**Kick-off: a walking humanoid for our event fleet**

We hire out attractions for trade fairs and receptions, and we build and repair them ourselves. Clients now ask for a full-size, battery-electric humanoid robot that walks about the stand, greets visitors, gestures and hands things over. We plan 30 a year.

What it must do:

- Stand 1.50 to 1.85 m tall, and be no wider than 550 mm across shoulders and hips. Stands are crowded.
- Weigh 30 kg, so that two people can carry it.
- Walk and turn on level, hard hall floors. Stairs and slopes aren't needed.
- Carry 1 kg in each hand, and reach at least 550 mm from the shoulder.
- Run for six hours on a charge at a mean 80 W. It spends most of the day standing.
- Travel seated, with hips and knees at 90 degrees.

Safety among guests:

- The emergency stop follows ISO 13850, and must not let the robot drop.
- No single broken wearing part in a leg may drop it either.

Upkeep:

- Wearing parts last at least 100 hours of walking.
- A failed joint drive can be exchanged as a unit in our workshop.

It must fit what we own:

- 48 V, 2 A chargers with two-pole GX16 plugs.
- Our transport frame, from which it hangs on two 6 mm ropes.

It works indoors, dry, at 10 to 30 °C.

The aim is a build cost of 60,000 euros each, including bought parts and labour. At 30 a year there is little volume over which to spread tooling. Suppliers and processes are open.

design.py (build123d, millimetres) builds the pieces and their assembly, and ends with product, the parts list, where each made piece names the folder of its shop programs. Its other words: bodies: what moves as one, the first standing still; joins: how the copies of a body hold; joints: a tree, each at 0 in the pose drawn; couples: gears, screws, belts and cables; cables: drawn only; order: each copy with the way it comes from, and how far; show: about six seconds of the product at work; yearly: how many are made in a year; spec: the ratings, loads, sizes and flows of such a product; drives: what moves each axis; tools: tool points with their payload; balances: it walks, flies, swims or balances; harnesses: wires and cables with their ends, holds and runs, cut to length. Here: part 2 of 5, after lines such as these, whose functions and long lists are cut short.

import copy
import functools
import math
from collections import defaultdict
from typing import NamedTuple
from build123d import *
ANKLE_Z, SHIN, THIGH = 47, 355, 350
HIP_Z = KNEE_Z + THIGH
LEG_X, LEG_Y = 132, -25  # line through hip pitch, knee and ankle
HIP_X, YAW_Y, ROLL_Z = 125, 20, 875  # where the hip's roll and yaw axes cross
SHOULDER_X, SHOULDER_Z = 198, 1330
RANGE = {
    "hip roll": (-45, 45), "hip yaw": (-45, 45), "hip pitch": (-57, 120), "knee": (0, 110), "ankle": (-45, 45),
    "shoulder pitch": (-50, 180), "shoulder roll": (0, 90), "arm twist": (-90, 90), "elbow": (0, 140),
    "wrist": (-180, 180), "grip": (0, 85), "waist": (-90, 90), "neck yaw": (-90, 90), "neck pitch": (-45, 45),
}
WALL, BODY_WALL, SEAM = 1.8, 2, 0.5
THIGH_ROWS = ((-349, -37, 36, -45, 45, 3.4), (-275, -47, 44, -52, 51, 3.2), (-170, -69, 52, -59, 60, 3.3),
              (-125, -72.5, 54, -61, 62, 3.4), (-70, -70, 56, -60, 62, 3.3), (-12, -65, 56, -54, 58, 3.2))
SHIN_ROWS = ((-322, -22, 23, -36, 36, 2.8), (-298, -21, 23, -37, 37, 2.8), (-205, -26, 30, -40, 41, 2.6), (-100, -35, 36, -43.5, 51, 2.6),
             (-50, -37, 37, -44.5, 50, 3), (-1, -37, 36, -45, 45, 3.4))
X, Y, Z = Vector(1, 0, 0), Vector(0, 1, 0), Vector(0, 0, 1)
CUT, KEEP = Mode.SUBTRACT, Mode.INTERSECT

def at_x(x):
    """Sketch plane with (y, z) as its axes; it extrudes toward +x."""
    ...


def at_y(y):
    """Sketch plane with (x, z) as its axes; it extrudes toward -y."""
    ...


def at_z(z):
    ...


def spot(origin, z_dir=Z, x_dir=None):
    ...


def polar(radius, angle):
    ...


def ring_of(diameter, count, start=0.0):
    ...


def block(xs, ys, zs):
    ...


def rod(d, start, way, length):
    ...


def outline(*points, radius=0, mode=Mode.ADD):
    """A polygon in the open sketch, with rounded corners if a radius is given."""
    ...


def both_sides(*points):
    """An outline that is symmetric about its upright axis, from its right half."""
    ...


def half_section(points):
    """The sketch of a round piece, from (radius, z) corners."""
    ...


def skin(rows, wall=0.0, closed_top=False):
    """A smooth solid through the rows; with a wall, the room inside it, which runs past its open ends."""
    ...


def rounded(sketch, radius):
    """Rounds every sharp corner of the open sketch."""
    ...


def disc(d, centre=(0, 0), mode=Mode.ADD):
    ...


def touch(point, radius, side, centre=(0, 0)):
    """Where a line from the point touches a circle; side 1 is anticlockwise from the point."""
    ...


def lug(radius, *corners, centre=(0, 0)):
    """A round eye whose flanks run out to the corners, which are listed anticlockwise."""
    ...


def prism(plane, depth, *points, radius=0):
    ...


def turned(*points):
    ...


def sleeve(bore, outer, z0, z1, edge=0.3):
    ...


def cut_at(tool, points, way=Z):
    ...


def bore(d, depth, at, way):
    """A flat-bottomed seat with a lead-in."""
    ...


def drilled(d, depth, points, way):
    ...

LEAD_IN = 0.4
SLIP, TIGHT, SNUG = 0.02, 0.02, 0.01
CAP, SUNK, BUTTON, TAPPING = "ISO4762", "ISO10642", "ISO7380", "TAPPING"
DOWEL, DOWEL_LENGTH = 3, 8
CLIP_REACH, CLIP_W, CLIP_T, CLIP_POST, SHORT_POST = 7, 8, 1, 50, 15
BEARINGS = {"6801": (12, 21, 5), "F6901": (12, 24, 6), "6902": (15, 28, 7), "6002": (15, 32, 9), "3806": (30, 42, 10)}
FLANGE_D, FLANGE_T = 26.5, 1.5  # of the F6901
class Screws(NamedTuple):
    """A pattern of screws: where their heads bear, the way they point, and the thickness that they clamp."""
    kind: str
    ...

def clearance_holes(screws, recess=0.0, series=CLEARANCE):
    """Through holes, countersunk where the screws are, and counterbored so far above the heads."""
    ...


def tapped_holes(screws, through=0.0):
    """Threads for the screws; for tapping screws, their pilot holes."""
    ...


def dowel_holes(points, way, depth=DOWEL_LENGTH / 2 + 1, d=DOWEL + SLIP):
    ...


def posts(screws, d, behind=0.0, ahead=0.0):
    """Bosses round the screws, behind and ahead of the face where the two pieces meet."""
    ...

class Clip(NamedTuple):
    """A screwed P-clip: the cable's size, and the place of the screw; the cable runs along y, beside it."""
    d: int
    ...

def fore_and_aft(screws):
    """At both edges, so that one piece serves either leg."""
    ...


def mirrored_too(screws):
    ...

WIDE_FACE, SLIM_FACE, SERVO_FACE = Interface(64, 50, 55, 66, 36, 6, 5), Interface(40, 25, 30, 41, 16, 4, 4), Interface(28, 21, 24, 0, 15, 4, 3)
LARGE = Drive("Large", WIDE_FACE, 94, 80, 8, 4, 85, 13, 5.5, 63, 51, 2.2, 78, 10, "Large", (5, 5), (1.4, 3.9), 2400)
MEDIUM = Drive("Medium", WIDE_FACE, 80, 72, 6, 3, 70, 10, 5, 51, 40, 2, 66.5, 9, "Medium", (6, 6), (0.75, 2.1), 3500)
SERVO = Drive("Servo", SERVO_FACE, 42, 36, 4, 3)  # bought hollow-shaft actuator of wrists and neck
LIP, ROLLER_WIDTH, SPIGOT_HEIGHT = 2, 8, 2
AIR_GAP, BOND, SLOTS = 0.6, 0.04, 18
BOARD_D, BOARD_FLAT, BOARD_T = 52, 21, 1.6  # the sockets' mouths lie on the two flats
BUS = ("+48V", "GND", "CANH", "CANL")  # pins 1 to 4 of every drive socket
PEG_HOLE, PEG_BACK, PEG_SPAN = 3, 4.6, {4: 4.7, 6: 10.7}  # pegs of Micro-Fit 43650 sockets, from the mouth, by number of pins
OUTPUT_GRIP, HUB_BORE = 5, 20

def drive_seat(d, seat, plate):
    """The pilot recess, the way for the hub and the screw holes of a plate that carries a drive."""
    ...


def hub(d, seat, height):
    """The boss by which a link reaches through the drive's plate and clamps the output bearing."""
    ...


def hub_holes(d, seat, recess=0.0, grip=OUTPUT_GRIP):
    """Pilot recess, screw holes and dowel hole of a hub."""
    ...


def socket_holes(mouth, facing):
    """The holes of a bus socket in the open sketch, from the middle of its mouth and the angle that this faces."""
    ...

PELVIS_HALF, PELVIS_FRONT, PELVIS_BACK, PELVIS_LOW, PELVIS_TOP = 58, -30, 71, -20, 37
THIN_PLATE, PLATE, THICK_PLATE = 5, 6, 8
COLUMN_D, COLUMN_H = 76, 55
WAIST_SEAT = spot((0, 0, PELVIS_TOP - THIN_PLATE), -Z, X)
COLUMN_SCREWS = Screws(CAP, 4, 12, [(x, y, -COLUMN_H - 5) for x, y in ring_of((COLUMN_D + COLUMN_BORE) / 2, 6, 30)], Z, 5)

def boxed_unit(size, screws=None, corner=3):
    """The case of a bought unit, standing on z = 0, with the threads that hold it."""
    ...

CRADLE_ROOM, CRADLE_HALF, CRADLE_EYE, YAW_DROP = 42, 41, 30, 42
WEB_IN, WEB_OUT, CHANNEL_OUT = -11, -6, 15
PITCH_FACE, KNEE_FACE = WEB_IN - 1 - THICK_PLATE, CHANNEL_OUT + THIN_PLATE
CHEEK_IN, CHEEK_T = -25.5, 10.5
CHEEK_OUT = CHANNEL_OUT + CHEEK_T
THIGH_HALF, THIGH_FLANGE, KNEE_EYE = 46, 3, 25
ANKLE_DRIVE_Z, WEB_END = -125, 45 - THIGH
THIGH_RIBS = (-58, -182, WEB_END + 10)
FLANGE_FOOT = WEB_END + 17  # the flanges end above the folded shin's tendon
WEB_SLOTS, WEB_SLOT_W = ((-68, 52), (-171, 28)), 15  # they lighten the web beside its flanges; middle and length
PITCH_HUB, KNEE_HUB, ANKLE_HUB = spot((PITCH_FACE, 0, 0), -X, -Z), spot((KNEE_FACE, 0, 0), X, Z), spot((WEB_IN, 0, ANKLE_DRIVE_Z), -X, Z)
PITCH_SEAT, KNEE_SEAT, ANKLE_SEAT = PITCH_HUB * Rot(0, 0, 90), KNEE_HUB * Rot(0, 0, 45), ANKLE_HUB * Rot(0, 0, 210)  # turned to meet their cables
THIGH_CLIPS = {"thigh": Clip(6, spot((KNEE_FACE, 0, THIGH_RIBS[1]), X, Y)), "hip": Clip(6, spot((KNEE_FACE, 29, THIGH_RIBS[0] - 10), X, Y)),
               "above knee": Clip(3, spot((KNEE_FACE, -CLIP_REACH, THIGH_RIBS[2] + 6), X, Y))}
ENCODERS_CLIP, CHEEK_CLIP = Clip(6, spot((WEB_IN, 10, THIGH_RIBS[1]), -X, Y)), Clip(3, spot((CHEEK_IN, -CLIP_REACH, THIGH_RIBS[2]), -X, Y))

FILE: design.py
# Clips on posts, level with the sockets: on the hip bracket for the cable from the yaw drive, and on the thigh for that to the ankle drive.
BRACKET_CLIP, ANKLE_CLIP = Clip(6, spot((PITCH_FACE, 59, 27), -X, -Y)), Clip(6, spot((WEB_IN, 15, -72), -X, Y))
YAW_HUB = spot((HIP_X - LEG_X, YAW_Y - LEG_Y, ROLL_Z - HIP_Z - YAW_DROP), Z, X)
BRACKET_SIZE, YAW_GRIP = (76, 65, 7), 14  # head of the hip bracket, and its thickness at the hub
HIP_BRACKET_FRONT = YAW_HUB.position.Y - 28
HIP_BRACKET_BACK = HIP_BRACKET_FRONT + BRACKET_SIZE[1]
HIP_BRACKET_RUN_OUT = 20  # radius by which its back wall runs out into the web
HIP_BRACKET_POCKET = (35, 31, 4.5)  # in the web, for two of the hub's screws to go in; width, height and corner
PLATE_SCREWS = Screws(SUNK, 4, 12, [(KNEE_FACE, y, z) for z in THIGH_RIBS for y in (-18, 18)], -X, THIN_PLATE)
PLATE_DOWELS = [(CHANNEL_OUT, 0, z) for z in THIGH_RIBS[::2]]
PLATE_SLOT = 4  # the dowel at the knee places the plate; the upper one lies in a slot so long
KNEE_CAP_D, KNEE_CAP_H, KNEE_CAP_LIFT = 66, 12, 5.5  # an encoder passes under the inner cap's rim, and a cable under the outer one's
KNEE_CAP_SCREWS = Screws(BUTTON, 3, 16, [(0, y, 9) for y in (-20, 20)], -Z, 9)
KNEE_CAP_SEATS = (spot((CHEEK_IN, 0, -THIGH), -X, Z), spot((CHEEK_OUT, 0, -THIGH), X, (0, -4, 3)))  # the outer posts stand clear of that cable
# Knee and ankle each have an absolute encoder, whose arm reaches over a magnet in the pin's head
KNEE_ENCODER_SEAT, ENCODER_W, ENCODER_REACH, ENCODER_FOOT, ENCODER_BRIDGE = KNEE_CAP_SEATS[0], 12, 38, 5, (7, 9.5)
ENCODER_SCREWS = Screws(SUNK, 3, 10, [(x, 0, ENCODER_FOOT) for x in (20, 28)], -Z, ENCODER_FOOT)
THIGH_COVER_MOUNT = Screws(BUTTON, 3, 8, [(4, THIGH_HALF + 5, z) for z in (-90, -240)], -Y, 5)
THIGH_COVER_SCREWS = Screws(TAPPING, 2.9, 13, [(x, 4, z) for x, z in ((49, -80), (46, -195), (37, -285), (-56, -195), (-40, -285))], -Y, 4)

# Tendons and their wheels, with diameters at the rope's centre
# A tendon is two prestretched steel ropes side by side, and either of them holds the drive's peak torque alone. Each half of it has a stop swaged
# on its middle and a stud on each end, with both ropes under one pull; two turnbuckles join the halves, and set each run to 0.6 kN.
# Tendons are wearing parts, and the controller counts the hours of walking: they are inspected and oiled every 50, and renewed after 150 (lower ankle)
# or 300, or at the first broken wire. It compares the encoders of drive and pivot, and seats the robot from half a degree of play.
DRUM_D, RELAY_D, ANKLE_PULLEY_D, ROPE = 76, 78, 61, 2.5
ANKLE_GAIN = ANKLE_PULLEY_D / RELAY_D
PULLEY_RIM, RIM_T, DRUM_LENGTH, GROOVE_PLAY, CREST = 2, 0.8, 25.5, 0.2, 0.6  # the crest parts the two ropes' grooves
TWIN = (-ROPE / 2, ROPE / 2)
TWIN_W = 2 * ROPE + GROOVE_PLAY
PULLEY_W = TWIN_W + 2 * RIM_T
DRUM_WALL, DRUM_WEB, DRUM_HOLLOW = 2, 3, 63
SWAGE_W, SWAGE_H, STOP_LENGTH, STOP_SINK = 6.2, 4, 14, 4.2  # stops and studs are as wide as their swage; a stop's key sinks so far under the ropes' centre
STOP_PLAY = 0.15  # along the rope; the retaining compound fills it
NOTCH_DEPTH, NOTCH_CORNER, NOTCH_ROOM = 4.4, 1.6, 4  # on the relay a notch ends so far from its tendon's middle, beyond the rim between the two
KNEE_MIDDLE, RELAY_MIDDLE = 60, 55  # knee angles at which both runs have the same wrap
DRUM_ROPE = PULLEY_W / 2 - DRUM_LENGTH
KNEE_ROPE_X, ANKLE_ROPE_X = KNEE_FACE + DRUM_ROPE, WEB_IN - DRUM_ROPE
SHIN_ROPE_X = ANKLE_ROPE_X - TWIN_W - RIM_T
BARREL_D, BARREL_LENGTH, BUCKLE_LENGTH = 7, 30, 66
BUCKLE_RISE, SHIN_BUCKLE_RISE = 112, 225  # above the lower wheel, at the middle of their travel
LANE_W, LANE_DEPTH = 13, 1  # lanes in web and plate leave 1.4 of room round the turnbuckles


@functools.cache
def make_hip_bracket_left():
    """Hangs from the yaw drive and carries the pitch drive ahead of it."""
    x, y, z = YAW_HUB.position
    under, front, low, foot = z - YAW_GRIP, HIP_BRACKET_FRONT, 26, 12
    top, back = under + BRACKET_SIZE[2], HIP_BRACKET_BACK
    wing, rim, outer_face = BRACKET_SIZE[0] / 2, LARGE.outer / 2, PITCH_FACE + THICK_PLATE
    with BuildPart() as bracket:
        with BuildSketch(at_x(x - wing)) as head:
            outline((front, top), (back, top), (back, rim), (back - THIN_PLATE, rim), (back - THIN_PLATE, under), (front, under))
            fillet(head.vertices().sort_by_distance((back - THIN_PLATE, under, 0))[0], 8.5)
        extrude(amount=BRACKET_SIZE[0])
        with BuildSketch(at_y(back)) as gusset:
            outline((x - wing, rim), (PITCH_FACE, low), (PITCH_FACE, foot), (outer_face, foot), (outer_face, low), (x + wing, rim))
            fillet(gusset.vertices().group_by(Axis.Y)[1], HIP_BRACKET_RUN_OUT)
        extrude(amount=THIN_PLATE)
        with BuildSketch(at_x(PITCH_FACE)) as eye:
            Circle(LARGE.outer / 2)
            outline((front, 0), touch((back, foot), LARGE.outer / 2, -1), (back, foot), (back, top), (front, top))
            fillet(eye.vertices().sort_by_distance((front, LARGE.outer / 2, 0))[0], 8.5)  # the raised thigh lies in this hollow
        extrude(amount=THICK_PLATE)
        with BuildSketch(at_x(PITCH_FACE)), Locations((y, under - HIP_BRACKET_POCKET[1] / 2)):
            RectangleRounded(*HIP_BRACKET_POCKET)
        extrude(amount=THICK_PLATE - PLATE, mode=CUT)
        hub(MEDIUM, YAW_HUB, z - top)
        hub_holes(MEDIUM, YAW_HUB, grip=YAW_GRIP)
        add(YAW_HUB * rod(HUB_BORE, (0, 0, 0), -Z, YAW_GRIP - 3), mode=CUT)
        drive_seat(LARGE, PITCH_SEAT, THICK_PLATE)
        tapped_holes(BRACKET_CLIP.screw, through=THICK_PLATE)
    return bracket.part


def bearing_eye(number, at, way, thickness):
    """A bearing's seat, with a lip behind it that touches the outer ring only."""
    _, outer, width = BEARINGS[number]
    bore(outer - SNUG, width, at, way)
    add(rod(outer - 4, at, way, thickness), mode=CUT)


def buckle_lanes(x, travel):
    with BuildSketch(at_x(x)) as lanes, Locations((0, BUCKLE_RISE - THIGH)), GridLocations(2 * (THIGH_HALF - THIGH_FLANGE) - LANE_W, 0, 2, 1):
        SlotCenterToCenter(BUCKLE_LENGTH + math.radians(travel) * DRUM_D / 2, LANE_W, rotation=90)
    extrude(lanes.sketch, LANE_DEPTH, mode=CUT)


def make_thigh_frame():
    """An openwork channel in which the tendons run; it is cranked inward to the knee's inner cheek."""
    inside = THIGH_HALF - THIGH_FLANGE
    with BuildPart() as frame:
        with BuildSketch(at_x(WEB_IN)):
            lug(THIGH_HALF, (-THIGH_HALF, FLANGE_FOOT), (-30, WEB_END), (30, WEB_END), (THIGH_HALF, FLANGE_FOOT))
            outline(*both_sides((inside - 2, -282), (inside - 2, -194)), radius=16, mode=CUT)  # the knee's turnbuckles are set through it
            for z, length in WEB_SLOTS:
                with Locations((0, z)), GridLocations(2 * (inside - 2) - WEB_SLOT_W, 0, 2, 1):
                    SlotOverall(length, WEB_SLOT_W, rotation=90, mode=CUT)
        extrude(amount=WEB_OUT - WEB_IN)
        buckle_lanes(WEB_OUT - LANE_DEPTH, 2 * KNEE_MIDDLE)
        with BuildSketch(at_x(WEB_OUT)):
            for half_width, mode in ((THIGH_HALF, Mode.ADD), (inside, CUT)):  # the flanges run unbroken round the hub, and take the hip's roll moment from it
                disc(2 * half_width, mode=mode)
                outline(*both_sides((half_width, FLANGE_FOOT), (half_width, 0)), mode=mode)
            with Locations(*[(0, z) for z in THIGH_RIBS]):
                SlotOverall(46, 9)
        extrude(amount=CHANNEL_OUT - WEB_OUT)
        with BuildSketch(at_x(CHEEK_IN)):
            lug(KNEE_EYE, (30, WEB_END), (30, WEB_END + 18), (-30, WEB_END + 18), (-30, WEB_END), centre=(0, -THIGH))
        extrude(amount=CHEEK_T)
        add(block((CHEEK_IN, WEB_IN), (-30, 30), (WEB_END, WEB_END + 18)))
        with BuildSketch(at_x(CHEEK_IN)), Locations((0, WEB_END - 4)), GridLocations(35, 0, 2, 1):
            SlotOverall(38, 14, rotation=90)  # through the cheek, and blind in the crank
        extrude(amount=WEB_IN - 2 - CHEEK_IN, mode=CUT)
        hub(LARGE, PITCH_HUB, THICK_PLATE + 1)
        hub_holes(LARGE, PITCH_HUB, recess=10)
        add(PITCH_HUB * rod(HUB_BORE, (0, 0, 0), -Z, 20), mode=CUT)
        drive_seat(MEDIUM, ANKLE_SEAT, THIN_PLATE)
        bearing_eye("6002", (CHEEK_IN, 0, -THIGH), X, CHEEK_T)
        tapped_holes(PLATE_SCREWS)
        tapped_holes(fore_and_aft(ANKLE_CLIP.screw), through=WEB_OUT - WEB_IN)
        tapped_holes(fore_and_aft(ENCODERS_CLIP.stud))
        tapped_holes(fore_and_aft(CHEEK_CLIP.screw))
        tapped_holes(ENCODER_SCREWS.moved(KNEE_ENCODER_SEAT), through=CHEEK_T)
        dowel_holes(PLATE_DOWELS, -X, d=DOWEL - SNUG)
        tapped_holes(KNEE_CAP_SCREWS.moved(KNEE_CAP_SEATS[0]), through=CHEEK_T)
        for turn in (0, 180):  # both flanges, so that one frame serves either leg
            tapped_holes(THIGH_COVER_MOUNT.moved(Pos(4, 0, 0) * Rot(0, 0, turn) * Pos(-4, 0, 0)), through=THIGH_FLANGE)
    return frame.part


def make_thigh_plate():
    """Closes the channel, and carries the knee drive and the knee's outer bearing."""
    with BuildPart() as plate:
        with BuildSketch(at_x(CHANNEL_OUT)) as face:
            lug(KNEE_EYE, (THIGH_HALF, FLANGE_FOOT + 5), (THIGH_HALF, 0), (-THIGH_HALF, 0), (-THIGH_HALF, FLANGE_FOOT + 5), centre=(0, -THIGH))
            Circle(LARGE.outer / 2)
            rounded(face, 12)
            for top, low in zip(THIGH_RIBS, THIGH_RIBS[1:]):
                outline(*both_sides((THIGH_HALF - 8, low + 11), (THIGH_HALF - 8, top - 11)), radius=20, mode=CUT)
            with Locations((0, WEB_END - 9)), GridLocations(34, 0, 2, 1):
                Circle(8, mode=CUT)
        extrude(amount=THIN_PLATE)
        buckle_lanes(CHANNEL_OUT, RANGE["knee"][1] + 2 * RANGE["ankle"][1] * ANKLE_GAIN)
        add(rod(2 * KNEE_EYE - 1, (KNEE_FACE, 0, -THIGH), X, CHEEK_OUT - KNEE_FACE))
        drive_seat(LARGE, KNEE_SEAT, THIN_PLATE)
        bearing_eye("6002", (CHEEK_OUT, 0, -THIGH), -X, CHEEK_T)
        clearance_holes(PLATE_SCREWS)
        for clip in THIGH_CLIPS.values():
            tapped_holes(fore_and_aft(clip.screw), through=THIN_PLATE)
        dowel_holes(PLATE_DOWELS[1:], X, THIN_PLATE)
        with BuildSketch(at_x(CHANNEL_OUT)), Locations((0, THIGH_RIBS[0])):
            SlotOverall(PLATE_SLOT, DOWEL + 2 * SLIP, rotation=90)
        extrude(amount=THIN_PLATE, mode=CUT)
        tapped_holes(fore_and_aft(KNEE_CAP_SCREWS.moved(KNEE_CAP_SEATS[1])), through=CHEEK_T)
    return plate.part


def rope_groove(d, rope, z):
    with BuildSketch(Plane.XZ) as groove, Locations(((d + GROOVE_PLAY) / 2 + PULLEY_RIM, z)):
        SlotCenterToCenter(2 * PULLEY_RIM, rope + GROOVE_PLAY)
    revolve(groove.sketch, Axis.Z, mode=CUT)


def twin_groove(d, z):
    for offset in TWIN:
        rope_groove(d, ROPE, z + offset)
    floor, top = (d - ROPE) / 2 + CREST, d / 2 + PULLEY_RIM
    add(turned((floor, z + TWIN[0]), (top, z + TWIN[0]), (top, z + TWIN[1]), (floor, z + TWIN[1])), mode=CUT)


def lightening_holes(d, circle, count, start=0):
    cut_at(rod(d, (0, 0, -20), Z, 40), [(x, y, 0) for x, y in ring_of(circle, count, start)])


def stop_notch(d, angle, z, depth):
    """The stop drops into it as the ropes are laid in their grooves, and pulls against its walls."""
    floor, side = d / 2 - NOTCH_DEPTH, (STOP_LENGTH + STOP_PLAY) / 2
    add(Rot(0, 0, angle) * prism(at_z(z), depth, (floor, -side), (d, -side), (d, side), (floor, side), radius=NOTCH_CORNER), mode=CUT)


def make_tendon_drum():
    big, neck, back, hollow = DRUM_D / 2 + PULLEY_RIM, WIDE_FACE.hub / 2, PULLEY_W - DRUM_LENGTH, DRUM_HOLLOW / 2
    with BuildPart() as drum:
        revolve(half_section([(13, LIP), (neck, LIP), (neck, back), (big, back), (big, -DRUM_LENGTH), (hollow, -DRUM_LENGTH), (hollow, back - DRUM_WEB),
                              (neck - DRUM_WALL, back - DRUM_WEB), (neck - DRUM_WALL, -OUTPUT_GRIP), (13, -OUTPUT_GRIP)]), Axis.Z)
        hub_holes(LARGE, Location())
        twin_groove(DRUM_D, DRUM_ROPE)
        stop_notch(DRUM_D, 0, -DRUM_LENGTH, PULLEY_W)
    return drum.part


def tendon(upper, lower, span, rope):
    """A loop that wraps a wheel at the origin and another one at x = -span, and is anchored in both."""
    lean = math.degrees(math.asin((upper - lower) / 2 / span))
    a, b = Vector(polar(upper / 2, 90 + lean)), Vector(polar(lower / 2, 90 + lean)) - X * span
    c, d = Vector(b.X, -b.Y), Vector(a.X, -a.Y)
    with BuildPart() as loop:
        with BuildLine():
            Line(a, b)
            ThreePointArc(b, (-span - lower / 2, 0), c)
            Line(c, d)
            ThreePointArc(d, (upper / 2, 0), a)
        with BuildSketch(Plane(origin=a, z_dir=b - a)):
            Circle(rope / 2 - 0.02)
        sweep()
    return loop.part


def make_knee_tendon():
    return tendon(DRUM_D, DRUM_D, THIGH, ROPE)


def make_upper_ankle_tendon():
    return tendon(DRUM_D, DRUM_D, THIGH + ANKLE_DRIVE_Z, ROPE)


def make_lower_ankle_tendon():
    return tendon(RELAY_D, ANKLE_PULLEY_D, SHIN, ROPE)


def make_tendon_stop():
    """A twin sleeve with a key under it; it lies on a chord of the ropes' arc."""
    end, top = STOP_LENGTH / 2, SWAGE_H / 2
    with BuildPart() as stop:
        with BuildSketch():
            outline((-STOP_SINK, -end), (top, -end), (top, end), (-STOP_SINK, end), radius=NOTCH_CORNER)
        extrude(amount=SWAGE_W / 2, both=True)
        with Locations(*[(-DRUM_D / 2, 0, z) for z in TWIN]):
            Torus(DRUM_D / 2, ROPE / 2 + 0.2, rotation=(0, 0, 180), mode=CUT)  # the ropes keep their curve and size in the swage
    return stop.part


def make_turnbuckle():
    """A tapered barrel on two M5 studs, left- and right-handed, which clips lock; each stud ends in an oval swage round both ropes."""
    barrel = BARREL_LENGTH / 2
    side = ((0, barrel), (SWAGE_W / 2 + 0.1, barrel), (BARREL_D / 2, barrel - 5))
    with BuildPart() as buckle:
        with BuildSketch():
            SlotOverall(SWAGE_W, SWAGE_H)
        extrude(amount=BUCKLE_LENGTH / 2, both=True)
        chamfer(buckle.edges().group_by(Axis.Z)[0] + buckle.edges().group_by(Axis.Z)[-1], 0.4)
        revolve(half_section([*side, *((r, -z) for r, z in side[::-1])]), Axis.Z)
        with BuildSketch():
            Rectangle(ROPE, ROPE / 4)
            for offset in TWIN:
                disc(ROPE, (offset, 0))
        extrude(amount=BUCKLE_LENGTH / 2, both=True, mode=CUT)
        add(rod(2, (-BARREL_D, 0, 0), X, 2 * BARREL_D), mode=CUT)  # for a tommy bar
    return buckle.part


def make_pivot_encoder():
    under, top = ENCODER_BRIDGE
    with BuildPart() as encoder:
        with BuildSketch(Plane.XZ):
            outline((14, 0), (ENCODER_REACH, 0), (ENCODER_REACH, ENCODER_FOOT), (16, ENCODER_FOOT), (16, top), (-ENCODER_W / 2, top), (-ENCODER_W / 2, under),
                    (11, under), (11, 2.5), (14, 2.5))
        extrude(amount=ENCODER_W / 2, both=True)
        fillet(encoder.edges().filter_by(Axis.Z).group_by(Axis.X)[0], 5)
        clearance_holes(ENCODER_SCREWS)
    return encoder.part


def make_pivot_magnet():
    """Its shank is glued into the pin's bore; the brass holds the magnet off the steel."""
    r = (PIN_BORE - BOND) / 2
    return turned((0, -3), (r - 0.3, -3), (r, -2.7), (r, 0), (r + 1, 0), (r + 1, 3), (0, 3))


def make_knee_cap():
    big = KNEE_CAP_D / 2
    with BuildPart() as cap:
        revolve(half_section([(0, KNEE_CAP_H), (big - 5, KNEE_CAP_H), (big, KNEE_CAP_H - 3), (big, KNEE_CAP_LIFT), (big - WALL, KNEE_CAP_LIFT),
                              (big - WALL, KNEE_CAP_H - 4), (big - 5.5, KNEE_CAP_H - WALL), (0, KNEE_CAP_H - WALL)]), Axis.Z)
        add(posts(KNEE_CAP_SCREWS, 9, behind=KNEE_CAP_H - 1))
        clearance_holes(KNEE_CAP_SCREWS, recess=5)
    return cap.part


def shell(rows, wall, bosses, closed_top=False):
    """The skin, hollowed round its bosses."""
    add(skin(rows))
    add(skin(rows, wall, closed_top).cut(*bosses), mode=CUT)


def half(whole, way):
    """The part of a cover on one side of its parting, which passes through the origin."""
    with BuildPart() as piece:
        add(whole)
        split(bisect_by=Plane(origin=way * SEAM / 10, z_dir=way))
    return piece.part


def knee_opening(z, up):
    """Room for the knee caps, and the notch behind in which the knee folds."""
    add(rod(KNEE_CAP_D + 2, (-60, 0, z), X, 120), mode=CUT)
    reach, rise = polar(110, RANGE["knee"][1] / 2 + 1)
    add(prism(at_x(-60), 120, (-1, z), (reach, z + up * rise), (110, z)), mode=CUT)


@functools.cache
def thigh_cover():
    with BuildPart() as cover:
        shell(THIGH_ROWS, WALL, posts(THIGH_COVER_SCREWS, 9.5, 70, 70) + posts(THIGH_COVER_MOUNT, 11, 40))
        with BuildSketch(at_y(80)) as front:
            outline((-74, -400), (58, -400), (58, -14), (-74, -14))
            fillet(front.vertices().group_by(Axis.Y)[-1], 42)
        extrude(amount=160, mode=KEEP)
        add(prism(at_x(-80), 160, (0, 0), (0, -48), (80, -72), (80, 0)), mode=CUT)
        add(rod(LARGE.outer + 5, (-80, 0, 0), X, 160), mode=CUT)
        add(prism(at_x(-80), 25, (0, -88), (38, -88), (38, -30), (0, -30), radius=8), mode=CUT)  # way in for the ankle drive's cable
        knee_opening(-THIGH, 1)
        clearance_holes(THIGH_COVER_MOUNT, recess=40)
        clearance_holes(THIGH_COVER_SCREWS, recess=70)
        tapped_holes(THIGH_COVER_SCREWS)
    return cover.part


@functools.cache
def make_thigh_front_left():
    return half(thigh_cover(), -Y)


@functools.cache
def make_thigh_back_left():
    return half(thigh_cover(), Y)


# ---------------------------------------------------------------- knee and shin; origin on the knee axis
# The round pieces of knee and ankle have their z along the leg's x.
ACROSS = spot((0, 0, 0), X, Z)
SHIN_IN, SHIN_OUT, SHIN_HALF, SHIN_EYE, SHIN_NECK, SHIN_T = -14, 17, 15, 27, -49, 24  # folded, the shoulder under the neck stays clear of the thigh's tendons
KNEE_PULLEY_IN = KNEE_ROPE_X - PULLEY_W / 2
FORK_T, FORK_DEPTH, ANKLE_EYE = 7.5, 38, 17
ANKLE_IN, ANKLE_OUT = SHIN_IN - FLANGE_T, SHIN_OUT + FLANGE_T
SPACER, PIN_HEAD, PIN_BORE, WASHER_T = 2, 3.5, 7, 3.5  # a pin's head ends so far from its cheek
ANKLE_ENCODER_SEAT, SHIN_CLIP = spot((SHIN_IN, 0, -SHIN), -X, Z), Clip(3, spot((SHIN_IN + SHIN_T, -CLIP_REACH, SHIN_NECK - 5), X, Y))
SHIM = 0.5  # picked from 0.1 to 1 to suit the gap measured between the seated bearings, so that no screw's pull passes through their balls
RELAY_IN, RELAY_OUT, RELAY_COLLAR = SHIN_ROPE_X - PULLEY_W / 2, ANKLE_ROPE_X + PULLEY_W / 2, 33
RELAY_SEAT, KNEE_PULLEY_OUT = 3, KNEE_PULLEY_IN + PULLEY_W
KNEE_PULLEY_SCREWS = Screws(SUNK, 4, 12, [(x, y, KNEE_PULLEY_OUT) for x, y in ring_of(44, 6, 30)], -Z, KNEE_PULLEY_OUT - KNEE_PULLEY_IN)
SHIN_MOUNT_X, SHIN_WINDOW = -7, 22
SHIN_COVER_MOUNT = Screws(BUTTON, 3, 10, [(SHIN_MOUNT_X, SHIN_HALF + 5, z) for z in (-112, -244)], -Y, 5)
SHIN_ARCH = ((6, -335), (20, -299), (70, -299), (70, -335))  # the cover is arched over instep and heel, and runs down beside the ankle in two tongues
SHIN_COVER_SCREWS = Screws(TAPPING, 2.2, 9.5, [(x, 3, z) for x, z in ((-32, SHIN_NECK - 20), (32, SHIN_NECK - 20), (-22, -205), (26, -205))], -Y, 3)


def make_shin_frame():
    """An openwork bar between the two runs of the ankle tendon, with an eye at the knee and a fork at the ankle."""
    with BuildPart() as frame:
        with BuildSketch(at_x(SHIN_IN)) as side:
            lug(SHIN_EYE, (-SHIN_HALF, SHIN_NECK - 13), (SHIN_HALF, SHIN_NECK - 13))
            outline(*both_sides((SHIN_HALF, -SHIN), (SHIN_HALF, SHIN_NECK)))
            disc(2 * ANKLE_EYE, (0, -SHIN))
            rounded(side, 12)
            with Locations((0, -83)):
                SlotOverall(50, SHIN_WINDOW, rotation=90, mode=CUT)
            with Locations((0, -211)), GridLocations(0, 66, 1, 3):
                SlotOverall(58, SHIN_WINDOW, rotation=90, mode=CUT)
        extrude(amount=SHIN_OUT - SHIN_IN)
        add(block((KNEE_PULLEY_IN, 30), (-40, 40), (SHIN_NECK, 40)), mode=CUT)
        add(block((SHIN_IN + SHIN_T, 30), (-40, 40), (FORK_DEPTH + 12 - SHIN, 40)), mode=CUT)  # passes inside the thigh plate
        gap, crotch = (SHIN_IN + FORK_T, SHIN_OUT - FORK_T), FORK_DEPTH - SHIN
        add(prism(at_y(40), 80, (gap[0], -400), (gap[1], -400), (gap[1], crotch), (gap[0], crotch), radius=6.5), mode=CUT)
        bore(BEARINGS["6002"][0], 10, (SHIN_IN, 0, 0), X)
        for x, way in ((SHIN_IN, X), (SHIN_OUT, -X)):
            bore(BEARINGS["F6901"][1] - SNUG, FORK_T, (x, 0, -SHIN), way)
        tapped_holes(KNEE_PULLEY_SCREWS.moved(ACROSS), through=KNEE_PULLEY_IN - SHIN_IN)
        tapped_holes(ENCODER_SCREWS.moved(ANKLE_ENCODER_SEAT), through=FORK_T)
        tapped_holes(fore_and_aft(SHIN_CLIP.stud))
        for turn in (0, 180):  # both edges, so that one frame serves either leg
            tapped_holes(SHIN_COVER_MOUNT.moved(Pos(SHIN_MOUNT_X, 0, 0) * Rot(0, 0, turn) * Pos(-SHIN_MOUNT_X, 0, 0)))
    return frame.part


def make_knee_pulley():
    """Its boss bears on the inner ring of the relay's bearing."""
    with BuildPart() as pulley:
        add(sleeve(BEARINGS["6002"][0], DRUM_D + 2 * PULLEY_RIM, KNEE_PULLEY_IN, KNEE_PULLEY_OUT))
        add(sleeve(BEARINGS["6002"][0], RELAY_COLLAR, KNEE_ROPE_X, RELAY_SEAT))
        twin_groove(DRUM_D, KNEE_ROPE_X)
        lightening_holes(11, 52, 6)
        stop_notch(DRUM_D, 180, KNEE_PULLEY_IN, PULLEY_W)
        clearance_holes(KNEE_PULLEY_SCREWS)
    return pulley.part


@functools.cache
def make_relay_pulley_left():
    """Idles on the knee pin, and hands the upper ankle tendon's pull on to the lower one; its two rows of balls take their 15 N m of tilt, and locate it.
    With knee and ankle both at their ends it has turned 90 degrees from the middle, and one run pulls straight on its stop."""
    seat, lower, upper, step = (BEARINGS["3806"][1] - SNUG) / 2, RELAY_D / 2 + PULLEY_RIM, DRUM_D / 2 + PULLEY_RIM, RELAY_IN + PULLEY_W
    with BuildPart() as pulley:
        revolve(half_section([(seat - 1.7, RELAY_IN), (lower, RELAY_IN), (lower, step), (upper, step), (upper, RELAY_OUT), (seat + LEAD_IN, RELAY_OUT),
                              (seat, RELAY_OUT - LEAD_IN), (seat, RELAY_SEAT), (seat - 1.7, RELAY_SEAT)]), Axis.Z)
        twin_groove(DRUM_D, ANKLE_ROPE_X)
        twin_groove(RELAY_D, SHIN_ROPE_X)
        lightening_holes(9, 56, 12, 15)
        stop_notch(DRUM_D, 180 - RELAY_MIDDLE, ANKLE_ROPE_X - NOTCH_ROOM, 2 * NOTCH_ROOM)
        stop_notch(RELAY_D, 0, SHIN_ROPE_X + NOTCH_ROOM, -2 * NOTCH_ROOM)
    return pulley.part

def make_relay_sleeve():
    """Its journal ends short, so that the knee pin's screw clamps the bearing between its collar and the knee pulley."""
    d, _, width = BEARINGS["3806"]
    r, big, start, collar = BEARINGS["6002"][0] / 2, (d - SLIP) / 2, RELAY_SEAT + 0.3, RELAY_SEAT + width
    end = CHEEK_OUT - BEARINGS["6002"][2]
    return turned((r + 0.3, start), (big - LEAD_IN, start), (big, start + LEAD_IN), (big, collar), (RELAY_COLLAR / 2, collar), (RELAY_COLLAR / 2, CHANNEL_OUT - 0.6),
                  (r + 2, CHANNEL_OUT - 0.6), (r + 2, end), (r, end), (r, start + 0.3))


def pivot_pin(number, cheek, start, end):
    """Its screw draws inner rings, spacers and link tight against its head, so that it turns with the link."""
    r, top = (BEARINGS[number][0] - SLIP) / 2, cheek - PIN_HEAD
    with BuildPart() as pin:
        revolve(half_section([(0, top), (r + 1.3, top), (r + 1.8, top + 0.5), (r + 1.8, start), (r, start),
                              (r, end - 1.3), (r - 0.8, end - 0.5), (0, end - 0.5)]), Axis.Z)
        tapped_holes(pin_screw(end))
        drilled(PIN_BORE, end - top - 18, [(0, 0, top)], Z)
    return pin.part


def pin_screw(end):
    return Screws(SUNK, 5, 12, [(0, 0, end + WASHER_T)], -Z, WASHER_T)


def pin_washer(number):
    r = BEARINGS[number][0] / 2 + 1.8
    with BuildPart() as washer:
        revolve(half_section([(0, 0), (r, 0), (r, WASHER_T - 1), (r - 1, WASHER_T), (0, WASHER_T)]), Axis.Z)
        clearance_holes(pin_screw(0))
    return washer.part


def make_knee_pin():
    return pivot_pin("6002", CHEEK_IN, CHEEK_IN, CHEEK_OUT)


def make_knee_washer():
    return pin_washer("6002")


def make_knee_spacer():
    return sleeve(BEARINGS["6002"][0] + 0.1, 19, 0, SPACER)


def make_shim(number):
    d = BEARINGS[number][0]
    return sleeve(d + 0.1, d + 6, 0, SHIM, 0.05)


@functools.cache
def shin_cover():
    with BuildPart() as cover:
        shell(SHIN_ROWS, WALL, posts(SHIN_COVER_SCREWS, 7.5, 60, 60) + posts(SHIN_COVER_MOUNT, 10, 50))
        knee_opening(0, -1)
        for s in (1, -1):
            add(prism(at_x(-30), 60, *((s * y, z) for y, z in SHIN_ARCH), radius=12), mode=CUT)
        clearance_holes(SHIN_COVER_MOUNT, recess=50)
        clearance_holes(SHIN_COVER_SCREWS, recess=60)
        tapped_holes(SHIN_COVER_SCREWS)
    return cover.part


@functools.cache
def make_shin_front_left():
    return half(shin_cover(), -Y)


@functools.cache
def make_shin_back_left():
    return half(shin_cover(), Y)


# ---------------------------------------------------------------- foot; origin on the ankle axis
SOLE_T, FOOT_T = 4, 4
FOOT_TOP = SOLE_T + FOOT_T - ANKLE_Z
ANKLE_PULLEY_IN, ANKLE_PULLEY_W = 1.5, 7
KEEL_IN, KEEL_END, KEEL_FOOT, KEEL_HALF = SHIN_IN + FORK_T + 1, 78, 6, 15
TOE, HEEL, BALL_R, HEEL_R, ARCH_HALF = -140, 125, 49, 36, 30
ANKLE_PULLEY_SCREWS = Screws(SUNK, 4, 12, [(x, y, ANKLE_PULLEY_IN + ANKLE_PULLEY_W) for x, y in ring_of(27, 6, 30)], -Z, ANKLE_PULLEY_W)
FOOT_SCREWS = Screws(SUNK, 4, 10, [(x, y, FOOT_TOP - FOOT_T) for x in (-10.5, 10.5) for y in (-70, 0, 70)], Z, FOOT_T)
SHOE_DECK, SHOE_RIM, HEEL_CUP = 3, 8, 26
SHOE_SCREWS = Screws(SUNK, 3, 8, [(x, y, FOOT_TOP + 4) for x, y in ((-34, -90), (34, -90), (0, 112))], -Z, 4)


def footprint(inset=0.0):
    """The outline of a shoe's sole: ball, arch and heel."""
    with BuildSketch() as sole:
        lug(BALL_R - inset, (ARCH_HALF - inset, 30), (inset - ARCH_HALF, 30), centre=(0, TOE + BALL_R))
        lug(HEEL_R - inset, (inset - ARCH_HALF, 30), (ARCH_HALF - inset, 30), centre=(0, HEEL - HEEL_R))
        rounded(sole, 120)
    return sole.sketch


def make_foot_plate():
    with BuildPart() as plate:
        extrude(at_z(FOOT_TOP - FOOT_T) * footprint(), FOOT_T)
        with BuildSketch(at_z(FOOT_TOP)), GridLocations(0, 70, 1, 2):
            SlotOverall(54, 14, rotation=90)  # under the keel
        extrude(amount=-FOOT_T, mode=CUT)
        clearance_holes(FOOT_SCREWS)
        tapped_holes(SHOE_SCREWS, through=FOOT_T)
    return plate.part


def make_sole():
    with BuildPart() as sole:
        extrude(at_z(-ANKLE_Z) * footprint(), SOLE_T)
    return sole.part


def make_foot_keel():
    """A tee that stiffens the foot plate and rises to the ankle pin."""
    deck = FOOT_TOP + KEEL_FOOT
    with BuildPart() as keel:
        with BuildSketch(at_x(KEEL_IN)) as side:
            lug(ANKLE_EYE + 2, (-28, -18), (-KEEL_END, deck + 2), (-KEEL_END, deck), (KEEL_END, deck), (KEEL_END, deck + 2), (28, -18))
            fillet([v for v in side.vertices() if abs(abs(v.X) - 28) < 0.1], 15)
        extrude(amount=ANKLE_PULLEY_IN - KEEL_IN)
        add(block((-KEEL_HALF, KEEL_HALF), (-KEEL_END, KEEL_END), (FOOT_TOP, deck)))
        bore(BEARINGS["F6901"][0], 8, (KEEL_IN, 0, 0), X)
        tapped_holes(ANKLE_PULLEY_SCREWS.moved(ACROSS), through=ANKLE_PULLEY_IN - KEEL_IN)
        tapped_holes(FOOT_SCREWS, through=KEEL_FOOT)
    return keel.part


def make_ankle_pulley():
    with BuildPart() as pulley:
        add(sleeve(BEARINGS["F6901"][0], ANKLE_PULLEY_D + 2 * PULLEY_RIM, ANKLE_PULLEY_IN, ANKLE_PULLEY_IN + ANKLE_PULLEY_W))
        twin_groove(ANKLE_PULLEY_D, SHIN_ROPE_X)
        lightening_holes(8, 40, 6)
        stop_notch(ANKLE_PULLEY_D, 180, ANKLE_PULLEY_IN, ANKLE_PULLEY_W)
        clearance_holes(ANKLE_PULLEY_SCREWS)
    return pulley.part


def make_ankle_pin():
    return pivot_pin("F6901", SHIN_IN, ANKLE_IN, ANKLE_OUT)


def make_ankle_washer():
    return pin_washer("F6901")


def make_ankle_spacer():
    return sleeve(BEARINGS["F6901"][0] + 0.1, 15.6, 0, SPACER + FLANGE_T)


# The instep's rows run from toe to heel: y, half-width from and to, height above the plate from and to, fullness.
INSTEP_ROWS = ((-126, -14, 14, -7, 7, 2.5), (-88, -24, 24, -15, 15, 2.8), (-45, -24, 24, -29, 29, 2.6), (-15, -25, 25, -42, 42, 2.8),
               (15, -25, 25, -38, 38, 2.8), (45, -23, 23, -24, 24, 2.8), (80, -22, 22, -15, 15, 3), (104, -12, 12, -7, 7, 2.5))


def make_shoe():
    """A low upper with a rim, a heel cup, and an instep over the keel."""
    along = spot((0, 0, FOOT_TOP), Y, X)
    with BuildPart() as shoe:
        extrude(at_z(FOOT_TOP) * footprint(), HEEL_CUP)
        extrude(at_z(FOOT_TOP + SHOE_DECK) * footprint(4), HEEL_CUP, mode=CUT)
        add(prism(at_x(-60), 120, (-200, FOOT_TOP + SHOE_RIM), (55, FOOT_TOP + SHOE_RIM), (100, FOOT_TOP + HEEL_CUP - 2), (200, FOOT_TOP + HEEL_CUP - 2),
                  (200, 60), (-200, 60), radius=30), mode=CUT)
        add(along * skin(INSTEP_ROWS))
        add(block((-60, 60), (-150, 150), (-100, FOOT_TOP)), mode=CUT)
        add((along * skin(INSTEP_ROWS, WALL)) & block((-40, 40), (-KEEL_END - 2, KEEL_END + 2), (-100, 50)), mode=CUT)
        add(prism(at_x(-26), 52, (-35, -19), (35, -19), (61, 30), (-61, 30), radius=8), mode=CUT)  # the shin swings in this slot, which runs out through both sides
        add(posts(SHOE_SCREWS, 10, behind=SHOE_SCREWS.grip))
        clearance_holes(SHOE_SCREWS)
    return shoe.part


# ---------------------------------------------------------------- torso; origin on the floor under the waist axis
# Frame, battery and electronics
WAIST_TOP = ROLL_Z + PELVIS_TOP - THIN_PLATE + COLUMN_H
FRAME_HALF, FRAME_T, BASE_H = 42, 3, 12
FRAME_OUT = FRAME_HALF + FRAME_T
MOUNT_X, MOUNT_HALF, DECK_Z, DECK_HALF = 112, 44, 1360, 28
SHOULDER_SEAT = spot((MOUNT_X, 0, SHOULDER_Z), -X, (0, *polar(1, 210)))
NECK_SEAT = spot((0, 0, DECK_Z), -Z, Y)
BASE_SCREWS = COLUMN_SCREWS.moved(Pos(0, 0, ROLL_Z) * WAIST_SEAT)
BATTERY_SIZE, BATTERY_Z, SEAT_FLOOR, SEAT_H = (84, 74, 205), 1040, 4, 14
BATTERY_SEATS = (spot((0, 0, BATTERY_Z - SEAT_FLOOR), Z, X), spot((0, 0, BATTERY_Z + BATTERY_SIZE[2] + SEAT_FLOOR), -Z, X))
SEAT_SCREW_X = BATTERY_SIZE[0] / 2 + 5
POWER_SIZE, STANDOFF_H = (140, 120), 6
POWER_SEAT = spot((0, FRAME_OUT + STANDOFF_H, 1138), Y, -X)
POWER_HOLES = [(x, y) for x in (-65, 65) for y in (-53, 53)]
# Sockets of the power board, J2 onward: middle of the mouth, the angle that it faces, and the nets of its pins.
# The six chains have XT30 (2+2) sockets, the others Micro-Fit.
POWER_SOCKETS = {
    **{name: ((x, s * POWER_SIZE[1] / 2), 90 * s, (f"+48V_{name.upper().replace(' ', '_')}", "GND", f"CANH_{bus}", f"CANL_{bus}")) for name, x, s, bus in (
        ("left leg", -30, -1, "LEGS"), ("waist", 0, -1, "SPINE"), ("right leg", 30, -1, "LEGS"),
        ("left arm", -48, 1, "ARMS"), ("neck", -22, 1, "SPINE"), ("right arm", 48, 1, "ARMS"))},
    "panel": ((14, POWER_SIZE[1] / 2), 90, ("KEY", "ON", "STOP_A", "STOP_B", "CHARGE", "GND")),
    "radio": ((-POWER_SIZE[0] / 2, 38), 180, ("+12V", "GND", "STOP_B", "STOP_C")),
    "computers": ((POWER_SIZE[0] / 2, 2), 0, ("+12V", "GND", "+12V", "GND"))}
CHAIN_FUSES = {"leg": 15, "arm": 7.5, "waist": 7.5, "neck": 3}  # amps
SPUR_FUSE = 3  # on the boards of elbows and waist, where a chain goes on in thin wire and small plugs
POWER_SCREWS = Screws(BUTTON, 3, 5, [(x, y, BOARD_T) for x, y in POWER_HOLES], -Z, BOARD_T)
# Bought units on the frame plates: size and place.
BOXES = {"Motion computer": ((90, 60, 26), spot((0, -FRAME_OUT, 1092), -Y, X)), "Perception computer": ((110, 86, 36), spot((0, -FRAME_OUT, 1193), -Y, X)),
         "Loudspeaker": ((56, 30, 16), spot((0, -FRAME_OUT, 1018), -Y, X)), "Radio stop": ((56, 30, 18), spot((0, FRAME_HALF, 1018), -Y, X))}
CHEST_SCREWS = Screws(TAPPING, 2.9, 13, [(s * x, -FRAME_HALF, z) for s in (1, -1) for x, z in ((74, 1222), (64, 1016))], -Y, FRAME_T)
BACK_SCREWS = Screws(BUTTON, 3, 6, [(s * x, FRAME_OUT + 3, z) for s in (1, -1) for x, z in ((92, 1262), (80, 1072))], -Y, 3)
SKIRT_SCREWS = Screws(BUTTON, 3, 6, [(x, FRAME_OUT + 3, 980) for x in (-40, 40)], -Y, 3)
SKIRT_SEAM_SCREWS = Screws(TAPPING, 2.2, 9.5, [(x, 3, 993) for x in (-86, 86)], -Y, 3)
MANTLE_SCREWS = Screws(BUTTON, 3, 8, [(s * (MOUNT_X + THICK_PLATE / 2), y, SHOULDER_Z + MOUNT_HALF + 3) for s in (1, -1) for y in (-27, 27)], -Z, 3)
LIFT_Z, LIFT_EYE, LIFT_HOLE = 1386, 26, 13  # an eye on each shoulder mount takes a gantry's rope
BRACE_FOOT, BRACE_STEP, BRACE_BAYS, BRACE_BAR = Vector(47, 0, 986), Vector(7.5, 0, 43), 6, 6
BRACE_SEAT = spot(BRACE_FOOT, BRACE_STEP.cross(Y), BRACE_STEP)
WAIST_TIE_X, WAIST_TIE_Z, WINDOW_SILL = 20, 994, 1282
ARM_CLIP, ARMPIT_CLIP = Clip(4, spot((66, FRAME_OUT, 1258), Y, -X)), Clip(4, spot((90, -FRAME_HALF, 1258), Y, Z))
DECK_CLIP = Clip(4, spot((-DECK_HALF + 4, 0, DECK_Z + THICK_PLATE), Z, -X))
PANEL_Y, PANEL_Z, PANEL_PITCH = 92, 1305, 42
STOP_PLATE_D, STOP_PLATE_T = 40, 1  # the yellow ground under the stop button
PANEL = {"Power button": 28, "Stop button": 28 - STOP_PLATE_T, "Charging socket": 16}  # with their depths behind the panel
ARMPIT_HOLE = (-6, 1266)
TO_FRONT = Rot(0, 0, 180)
PRINT_LEAN = Rot(40, 0, 0)

# The white vest's neckline is seen from the front. Its armholes and hem are seen from the side, so that their seams cross the wall
# nearly square, and so are the facets of its chest.
HEM_Z, ARMPIT_Z, ARMHOLE_Z = 988, 1250, 1315
NECKLINE = ((42, 1357), (68, 1392), (119, 1392), (127, ARMHOLE_Z), (170, ARMHOLE_Z), (170, 1450))
COLLAR_DIP = ((0, 1425), (70, 1401), (70, 1440))  # room for chin and nape
ARMHOLE = (((-79, ARMHOLE_Z), (-70, 1280), (-54, ARMPIT_Z)), ((44, ARMPIT_Z), (59, 1280), (70, ARMHOLE_Z)))
HEM = (((67, HEM_Z), (67, 1000), (57, 1017), (34, 1028), (0, 1031), (-38, 1028), (-60, 1017), (-67, 1000), (-64, HEM_Z)),
       ((-120, HEM_Z), (-120, 940)), ((120, 940), (120, HEM_Z)))
BETWEEN_FLANKS = ((72, 1005), (110, 1200), (110, 1400))  # seen from the front; the vest's bosses lie here
CHEST_FACETS = ((-75, 950), (-102, 1253), (-105, 1263), (-103, 1284), (-62, 1410))
ARCH, ARCH_BEVEL, ARCH_DEPTH = ((76, 56), (87, 182), (54, 248)), 11, 4
SCOOP, SCOOP_FOOT, SCOOP_WAY = ((27, 0), (33, 150)), Vector(129, -39, 1050), Vector(1, -0.14, -0.18)  # a hollow in each flank, which runs out upward


def frame_screws(part, side):
    """The screws through the front (-1) or back (1) plate into one of the pieces between them."""
    kind, m, length, points = {
        "base": (BUTTON, 4, 10, [(x, WAIST_TOP + BASE_H / 2) for x in (-30, -12, 12, 30)]),
        "mounts": (BUTTON, 4, 10, [(s * (MOUNT_X + THICK_PLATE / 2), SHOULDER_Z + z) for s in (1, -1) for z in (-37, 37)]),
        "deck": (BUTTON, 4, 10, [(x, DECK_Z + THICK_PLATE / 2) for x in (-21, 21)]),
        "battery": (TAPPING, 2.9, 13, [(x, (seat * Pos(0, 0, SEAT_H / 2)).position.Z) for seat in BATTERY_SEATS for x in (-SEAT_SCREW_X, SEAT_SCREW_X)])}[part]
    return Screws(kind, m, length, [(x, side * FRAME_OUT, z) for x, z in points], -side * Y, FRAME_T)


def brace_screws(side):
    """In the brace's own frame: its corners meet the back (1) and the front (-1) plate in turn."""
    return Screws(BUTTON, 3, 8, [(k * BRACE_STEP.length, side * FRAME_OUT, 0) for k in range(side < 0, BRACE_BAYS + 1, 2)], -side * Y, FRAME_T)


def box_screws(name):
    width, height, _ = BOXES[name][0]
    rows = (-1, 1) if height > 40 else (0,)
    return Screws(SUNK, 3, 8, [(s * (width / 2 - 6), t * (height / 2 - 6), -FRAME_T) for s in (-1, 1) for t in rows], Z, FRAME_T)


def make_torso_base():
    with BuildPart() as base:
        with BuildSketch(at_z(WAIST_TOP)):
            RectangleRounded(2 * FRAME_HALF, 2 * FRAME_HALF, 6)
            Circle(28, mode=CUT)
        extrude(amount=BASE_H)
        clearance_holes(BASE_SCREWS, recess=BASE_H)
        for side in (1, -1):
            tapped_holes(frame_screws("base", side))
    return base.part


def frame_plate(side):
    top = SHOULDER_Z + MOUNT_HALF
    with BuildPart() as plate:
        with BuildSketch(at_y(side * FRAME_HALF)):
            outline(*both_sides((37, WAIST_TOP), (86, 1028), (100, 1255), (MOUNT_X + 11, 1282), (MOUNT_X + 11, top)), radius=5)
            for wide, low, high in ((100, WINDOW_SILL, 1350), (41, 1162, 1226), (31, 1070, 1146), (16, 1004, 1058)):
                outline(*both_sides((wide, low), (wide, high)), radius=10, mode=CUT)
            for s in (1, -1):
                low = 1096 if side > 0 else 1054  # between two corners of the brace
                outline((s * 46, low), (s * 74, low), (s * 78, low + 50), (s * 46, low + 50), radius=8, mode=CUT)
                outline((s * 8, 1248), (s * 38, 1248), (s * 48, 1270), (s * 8, 1270), radius=6, mode=CUT)
            if side > 0:
                with Locations(*[(x, z) for x, _, z in CHEST_SCREWS.points]):
                    Circle(5, mode=CUT)  # the driver reaches the chest's screws through these
                with Locations((0, WAIST_TIE_Z)), GridLocations(10, 0, 6, 1):
                    SlotOverall(8, 3, rotation=90, mode=CUT)  # for cable ties
        extrude(amount=-side * FRAME_T)
        for part in ("base", "mounts", "deck", "battery"):
            clearance_holes(frame_screws(part, side))
        clearance_holes(mirrored_too(brace_screws(side).moved(BRACE_SEAT)))
        for name, (_, seat) in BOXES.items():
            if seat.position.Y * side > 0:
                clearance_holes(box_screws(name).moved(seat))
        tapped_holes(SKIRT_SCREWS if side > 0 else SKIRT_SCREWS.moved(TO_FRONT), through=FRAME_T)
        tapped_holes(mirrored_too((ARM_CLIP if side > 0 else ARMPIT_CLIP).screw), through=FRAME_T)
        if side > 0:
            tapped_holes(BACK_SCREWS, through=FRAME_T)
            tapped_holes(POWER_SCREWS.moved(POWER_SEAT * Pos(0, 0, -STANDOFF_H)), through=FRAME_T)
        else:
            clearance_holes(CHEST_SCREWS)
    return plate.part


def make_front_plate():
    return frame_plate(-1)


def make_back_plate():
    return frame_plate(1)


def make_side_brace():
    """A zigzag that makes a lattice girder of the two frame plates."""
    pitch, reach = BRACE_STEP.length, FRAME_HALF - 5
    corners = [(k * pitch, reach * (-1) ** k) for k in range(BRACE_BAYS + 1)]
    with BuildPart() as brace:
        with BuildSketch() as lattice:
            for a, b in zip(corners, corners[1:]):
                SlotCenterPoint((Vector(a) + Vector(b)) / 2, b, BRACE_BAR)
            with Locations(*corners):
                Rectangle(10, 10)
            rounded(lattice, 1.5)
        extrude(amount=PLATE / 2, both=True)
        for side in (1, -1):
            tapped_holes(brace_screws(side))
    return brace.part


def make_edge_grommet():
    """Covers the sill over which the neck's cables leave a frame plate."""
    with BuildPart() as strip:
        with BuildSketch(Plane.YZ):
            outline(*both_sides((FRAME_T / 2 + 1, -4), (FRAME_T / 2 + 1, 1.2)), radius=0.8)
            outline(*both_sides((FRAME_T / 2, -5), (FRAME_T / 2, 0)), mode=CUT)
        extrude(amount=30, both=True)
    return strip.part


def make_shoulder_mount():
    with BuildPart() as mount:
        with BuildSketch(at_x(MOUNT_X)) as face:
            with Locations((0, SHOULDER_Z)):
                RectangleRounded(2 * FRAME_HALF, 2 * MOUNT_HALF, 3)
            SlotCenterPoint((0, SHOULDER_Z + MOUNT_HALF), (0, LIFT_Z), LIFT_EYE)
            rounded(face, 8.5)
        extrude(amount=THICK_PLATE)
        r, t = LIFT_HOLE / 2, THICK_PLATE
        cut_at(turned((0, 0), (r + 1, 0), (r, 1), (r, t), (0, t)), [(MOUNT_X, 0, LIFT_Z)], X)
        drive_seat(MEDIUM, SHOULDER_SEAT, THICK_PLATE)
        for screws in (frame_screws("mounts", 1), frame_screws("mounts", -1), MANTLE_SCREWS):
            tapped_holes(screws)
    return mount.part


def make_neck_deck():
    with BuildPart() as deck:
        with BuildSketch(at_z(DECK_Z)):
            RectangleRounded(2 * DECK_HALF, 2 * FRAME_HALF, 3)
            with GridLocations(0, 62, 1, 2):
                SlotOverall(28, 13, mode=CUT)
        extrude(amount=THICK_PLATE)
        drive_seat(SERVO, NECK_SEAT, THICK_PLATE)
        tapped_holes(DECK_CLIP.screw, through=THICK_PLATE)
        for side in (1, -1):
            tapped_holes(frame_screws("deck", side))
    return deck.part


def make_battery():
    return boxed_unit(BATTERY_SIZE, corner=8)


def make_battery_seat():
    with BuildPart() as seat:
        with BuildSketch():
            RectangleRounded(BATTERY_SIZE[0] + 20, 2 * FRAME_HALF, 2)
            RectangleRounded(60, 50, 6, mode=CUT)
        extrude(amount=SEAT_H)
        with BuildSketch(at_z(SEAT_FLOOR)):
            RectangleRounded(BATTERY_SIZE[0] + 0.6, BATTERY_SIZE[1] + 0.6, 8)
        extrude(amount=SEAT_H, mode=CUT)
        for side in (1, -1):
            tapped_holes(frame_screws("battery", side).moved(BATTERY_SEATS[0].inverse()))
    return seat.part


def make_power_board():
    with BuildPart() as board:
        with BuildSketch():
            Rectangle(*POWER_SIZE)
            with Locations(*POWER_HOLES):
                Circle(1.6, mode=CUT)
            for mouth, facing, nets in POWER_SOCKETS.values():
                if nets[0].startswith(BUS[0]):
                    socket_holes(mouth, facing)
                else:
                    with Locations(Pos(mouth) * Rot(0, 0, facing) * Pos(-PEG_BACK, 0)), GridLocations(0, PEG_SPAN[len(nets)], 1, 2):
                        Circle(PEG_HOLE / 2, mode=CUT)
        extrude(amount=BOARD_T)
    return board.part


def standoff(length):
    with BuildPart() as post:
        with BuildSketch():
            RegularPolygon(2.75, 6, major_radius=False)
        extrude(amount=length)
        add(rod(3, (0, 0, 0), -Z, 5))
        add(rod(3, (0, 0, length), -Z, 5), mode=CUT)
    return post.part


def make_standoff():
    return standoff(STANDOFF_H)


def make_clip_post():
    return standoff(CLIP_POST)


def make_short_clip_post():
    return standoff(SHORT_POST)


def make_motion_computer():
    return boxed_unit(BOXES["Motion computer"][0], box_screws("Motion computer"))


def make_perception_computer():
    size = BOXES["Perception computer"][0]
    with BuildPart() as computer:
        add(boxed_unit(size, box_screws("Perception computer")))
        with Locations((0, 0, size[2])), GridLocations(7, 0, 14, 1):
            Box(4, size[1], 16, mode=CUT)  # cooling fins
    return computer.part


def make_loudspeaker():
    return boxed_unit(BOXES["Loudspeaker"][0], box_screws("Loudspeaker"), corner=8)


def make_radio_stop():
    return boxed_unit(BOXES["Radio stop"][0], box_screws("Radio stop"))


def make_stop_button():
    return turned((0, -28), (7.5, -28), (7.5, -9.5), (8, -9.5), (8, 0), (10, 0), (10, 5), (6.5, 5), (6.5, 13), (15, 13), (15, 21), (11, 26), (0, 27))


def make_stop_plate():
    """The stop button clamps it to the panel."""
    return sleeve(16.5, STOP_PLATE_D, 0, STOP_PLATE_T, 0.2)


def make_power_button():
    return turned((0, -28), (7.5, -28), (7.5, -9.5), (8, -9.5), (8, 0), (9.5, 0), (8.5, 2), (6, 2), (6, 1.5), (0, 1.5))


def make_charging_socket():
    return turned((0, -16), (6, -16), (6, -9.5), (8, -9.5), (8, 0), (9.5, 0), (9.5, 1.5), (8, 1.5), (8, 7), (6.5, 7), (6.5, 0), (0, 0))


def make_panel_nut():
    with BuildPart() as nut:
        with BuildSketch():
            RegularPolygon(9.5, 6, major_radius=False)
            Circle(8, mode=CUT)
        extrude(amount=3)
    return nut.part


def front_view(corners, grow=0.0, plane=at_y(150), radius=0):
    with BuildSketch(plane) as view:
        outline(*both_sides(*corners), radius=radius)
        if grow:
            offset(amount=grow, kind=Kind.INTERSECTION)
    return view.sketch.face()


def zone(corners, grow=0.0):
    return Solid.extrude(front_view(corners, grow), -300 * Y)


def flank_zone(runs, grow=0.0):
    """Both flanks within a side view, whose smooth runs are joined by straight lines."""
    with BuildSketch(at_x(-170)) as view:
        with BuildLine():
            for run, following in zip(runs, runs[1:] + runs[:1]):
                (Spline if len(run) > 2 else Line)(*run)
                Line(run[-1], following[0])
        make_face()
        if grow:
            offset(amount=grow)
    return Solid.extrude(view.sketch.face(), 340 * X).cut(zone(BETWEEN_FLANKS))


def hollow(corners, origin, way, depth, wall, radius):
    """A bevelled dent in the skin; with a wall, the bulge that it makes inside."""
    face = Plane(origin=origin, x_dir=Z.cross(way), z_dir=way).offset(-wall)
    return Solid.make_loft([front_view(corners, wall / 2 - ARCH_BEVEL * k, face.offset(-depth * k), radius).outer_wire() for k in (-0.1, 1)], ruled=True)
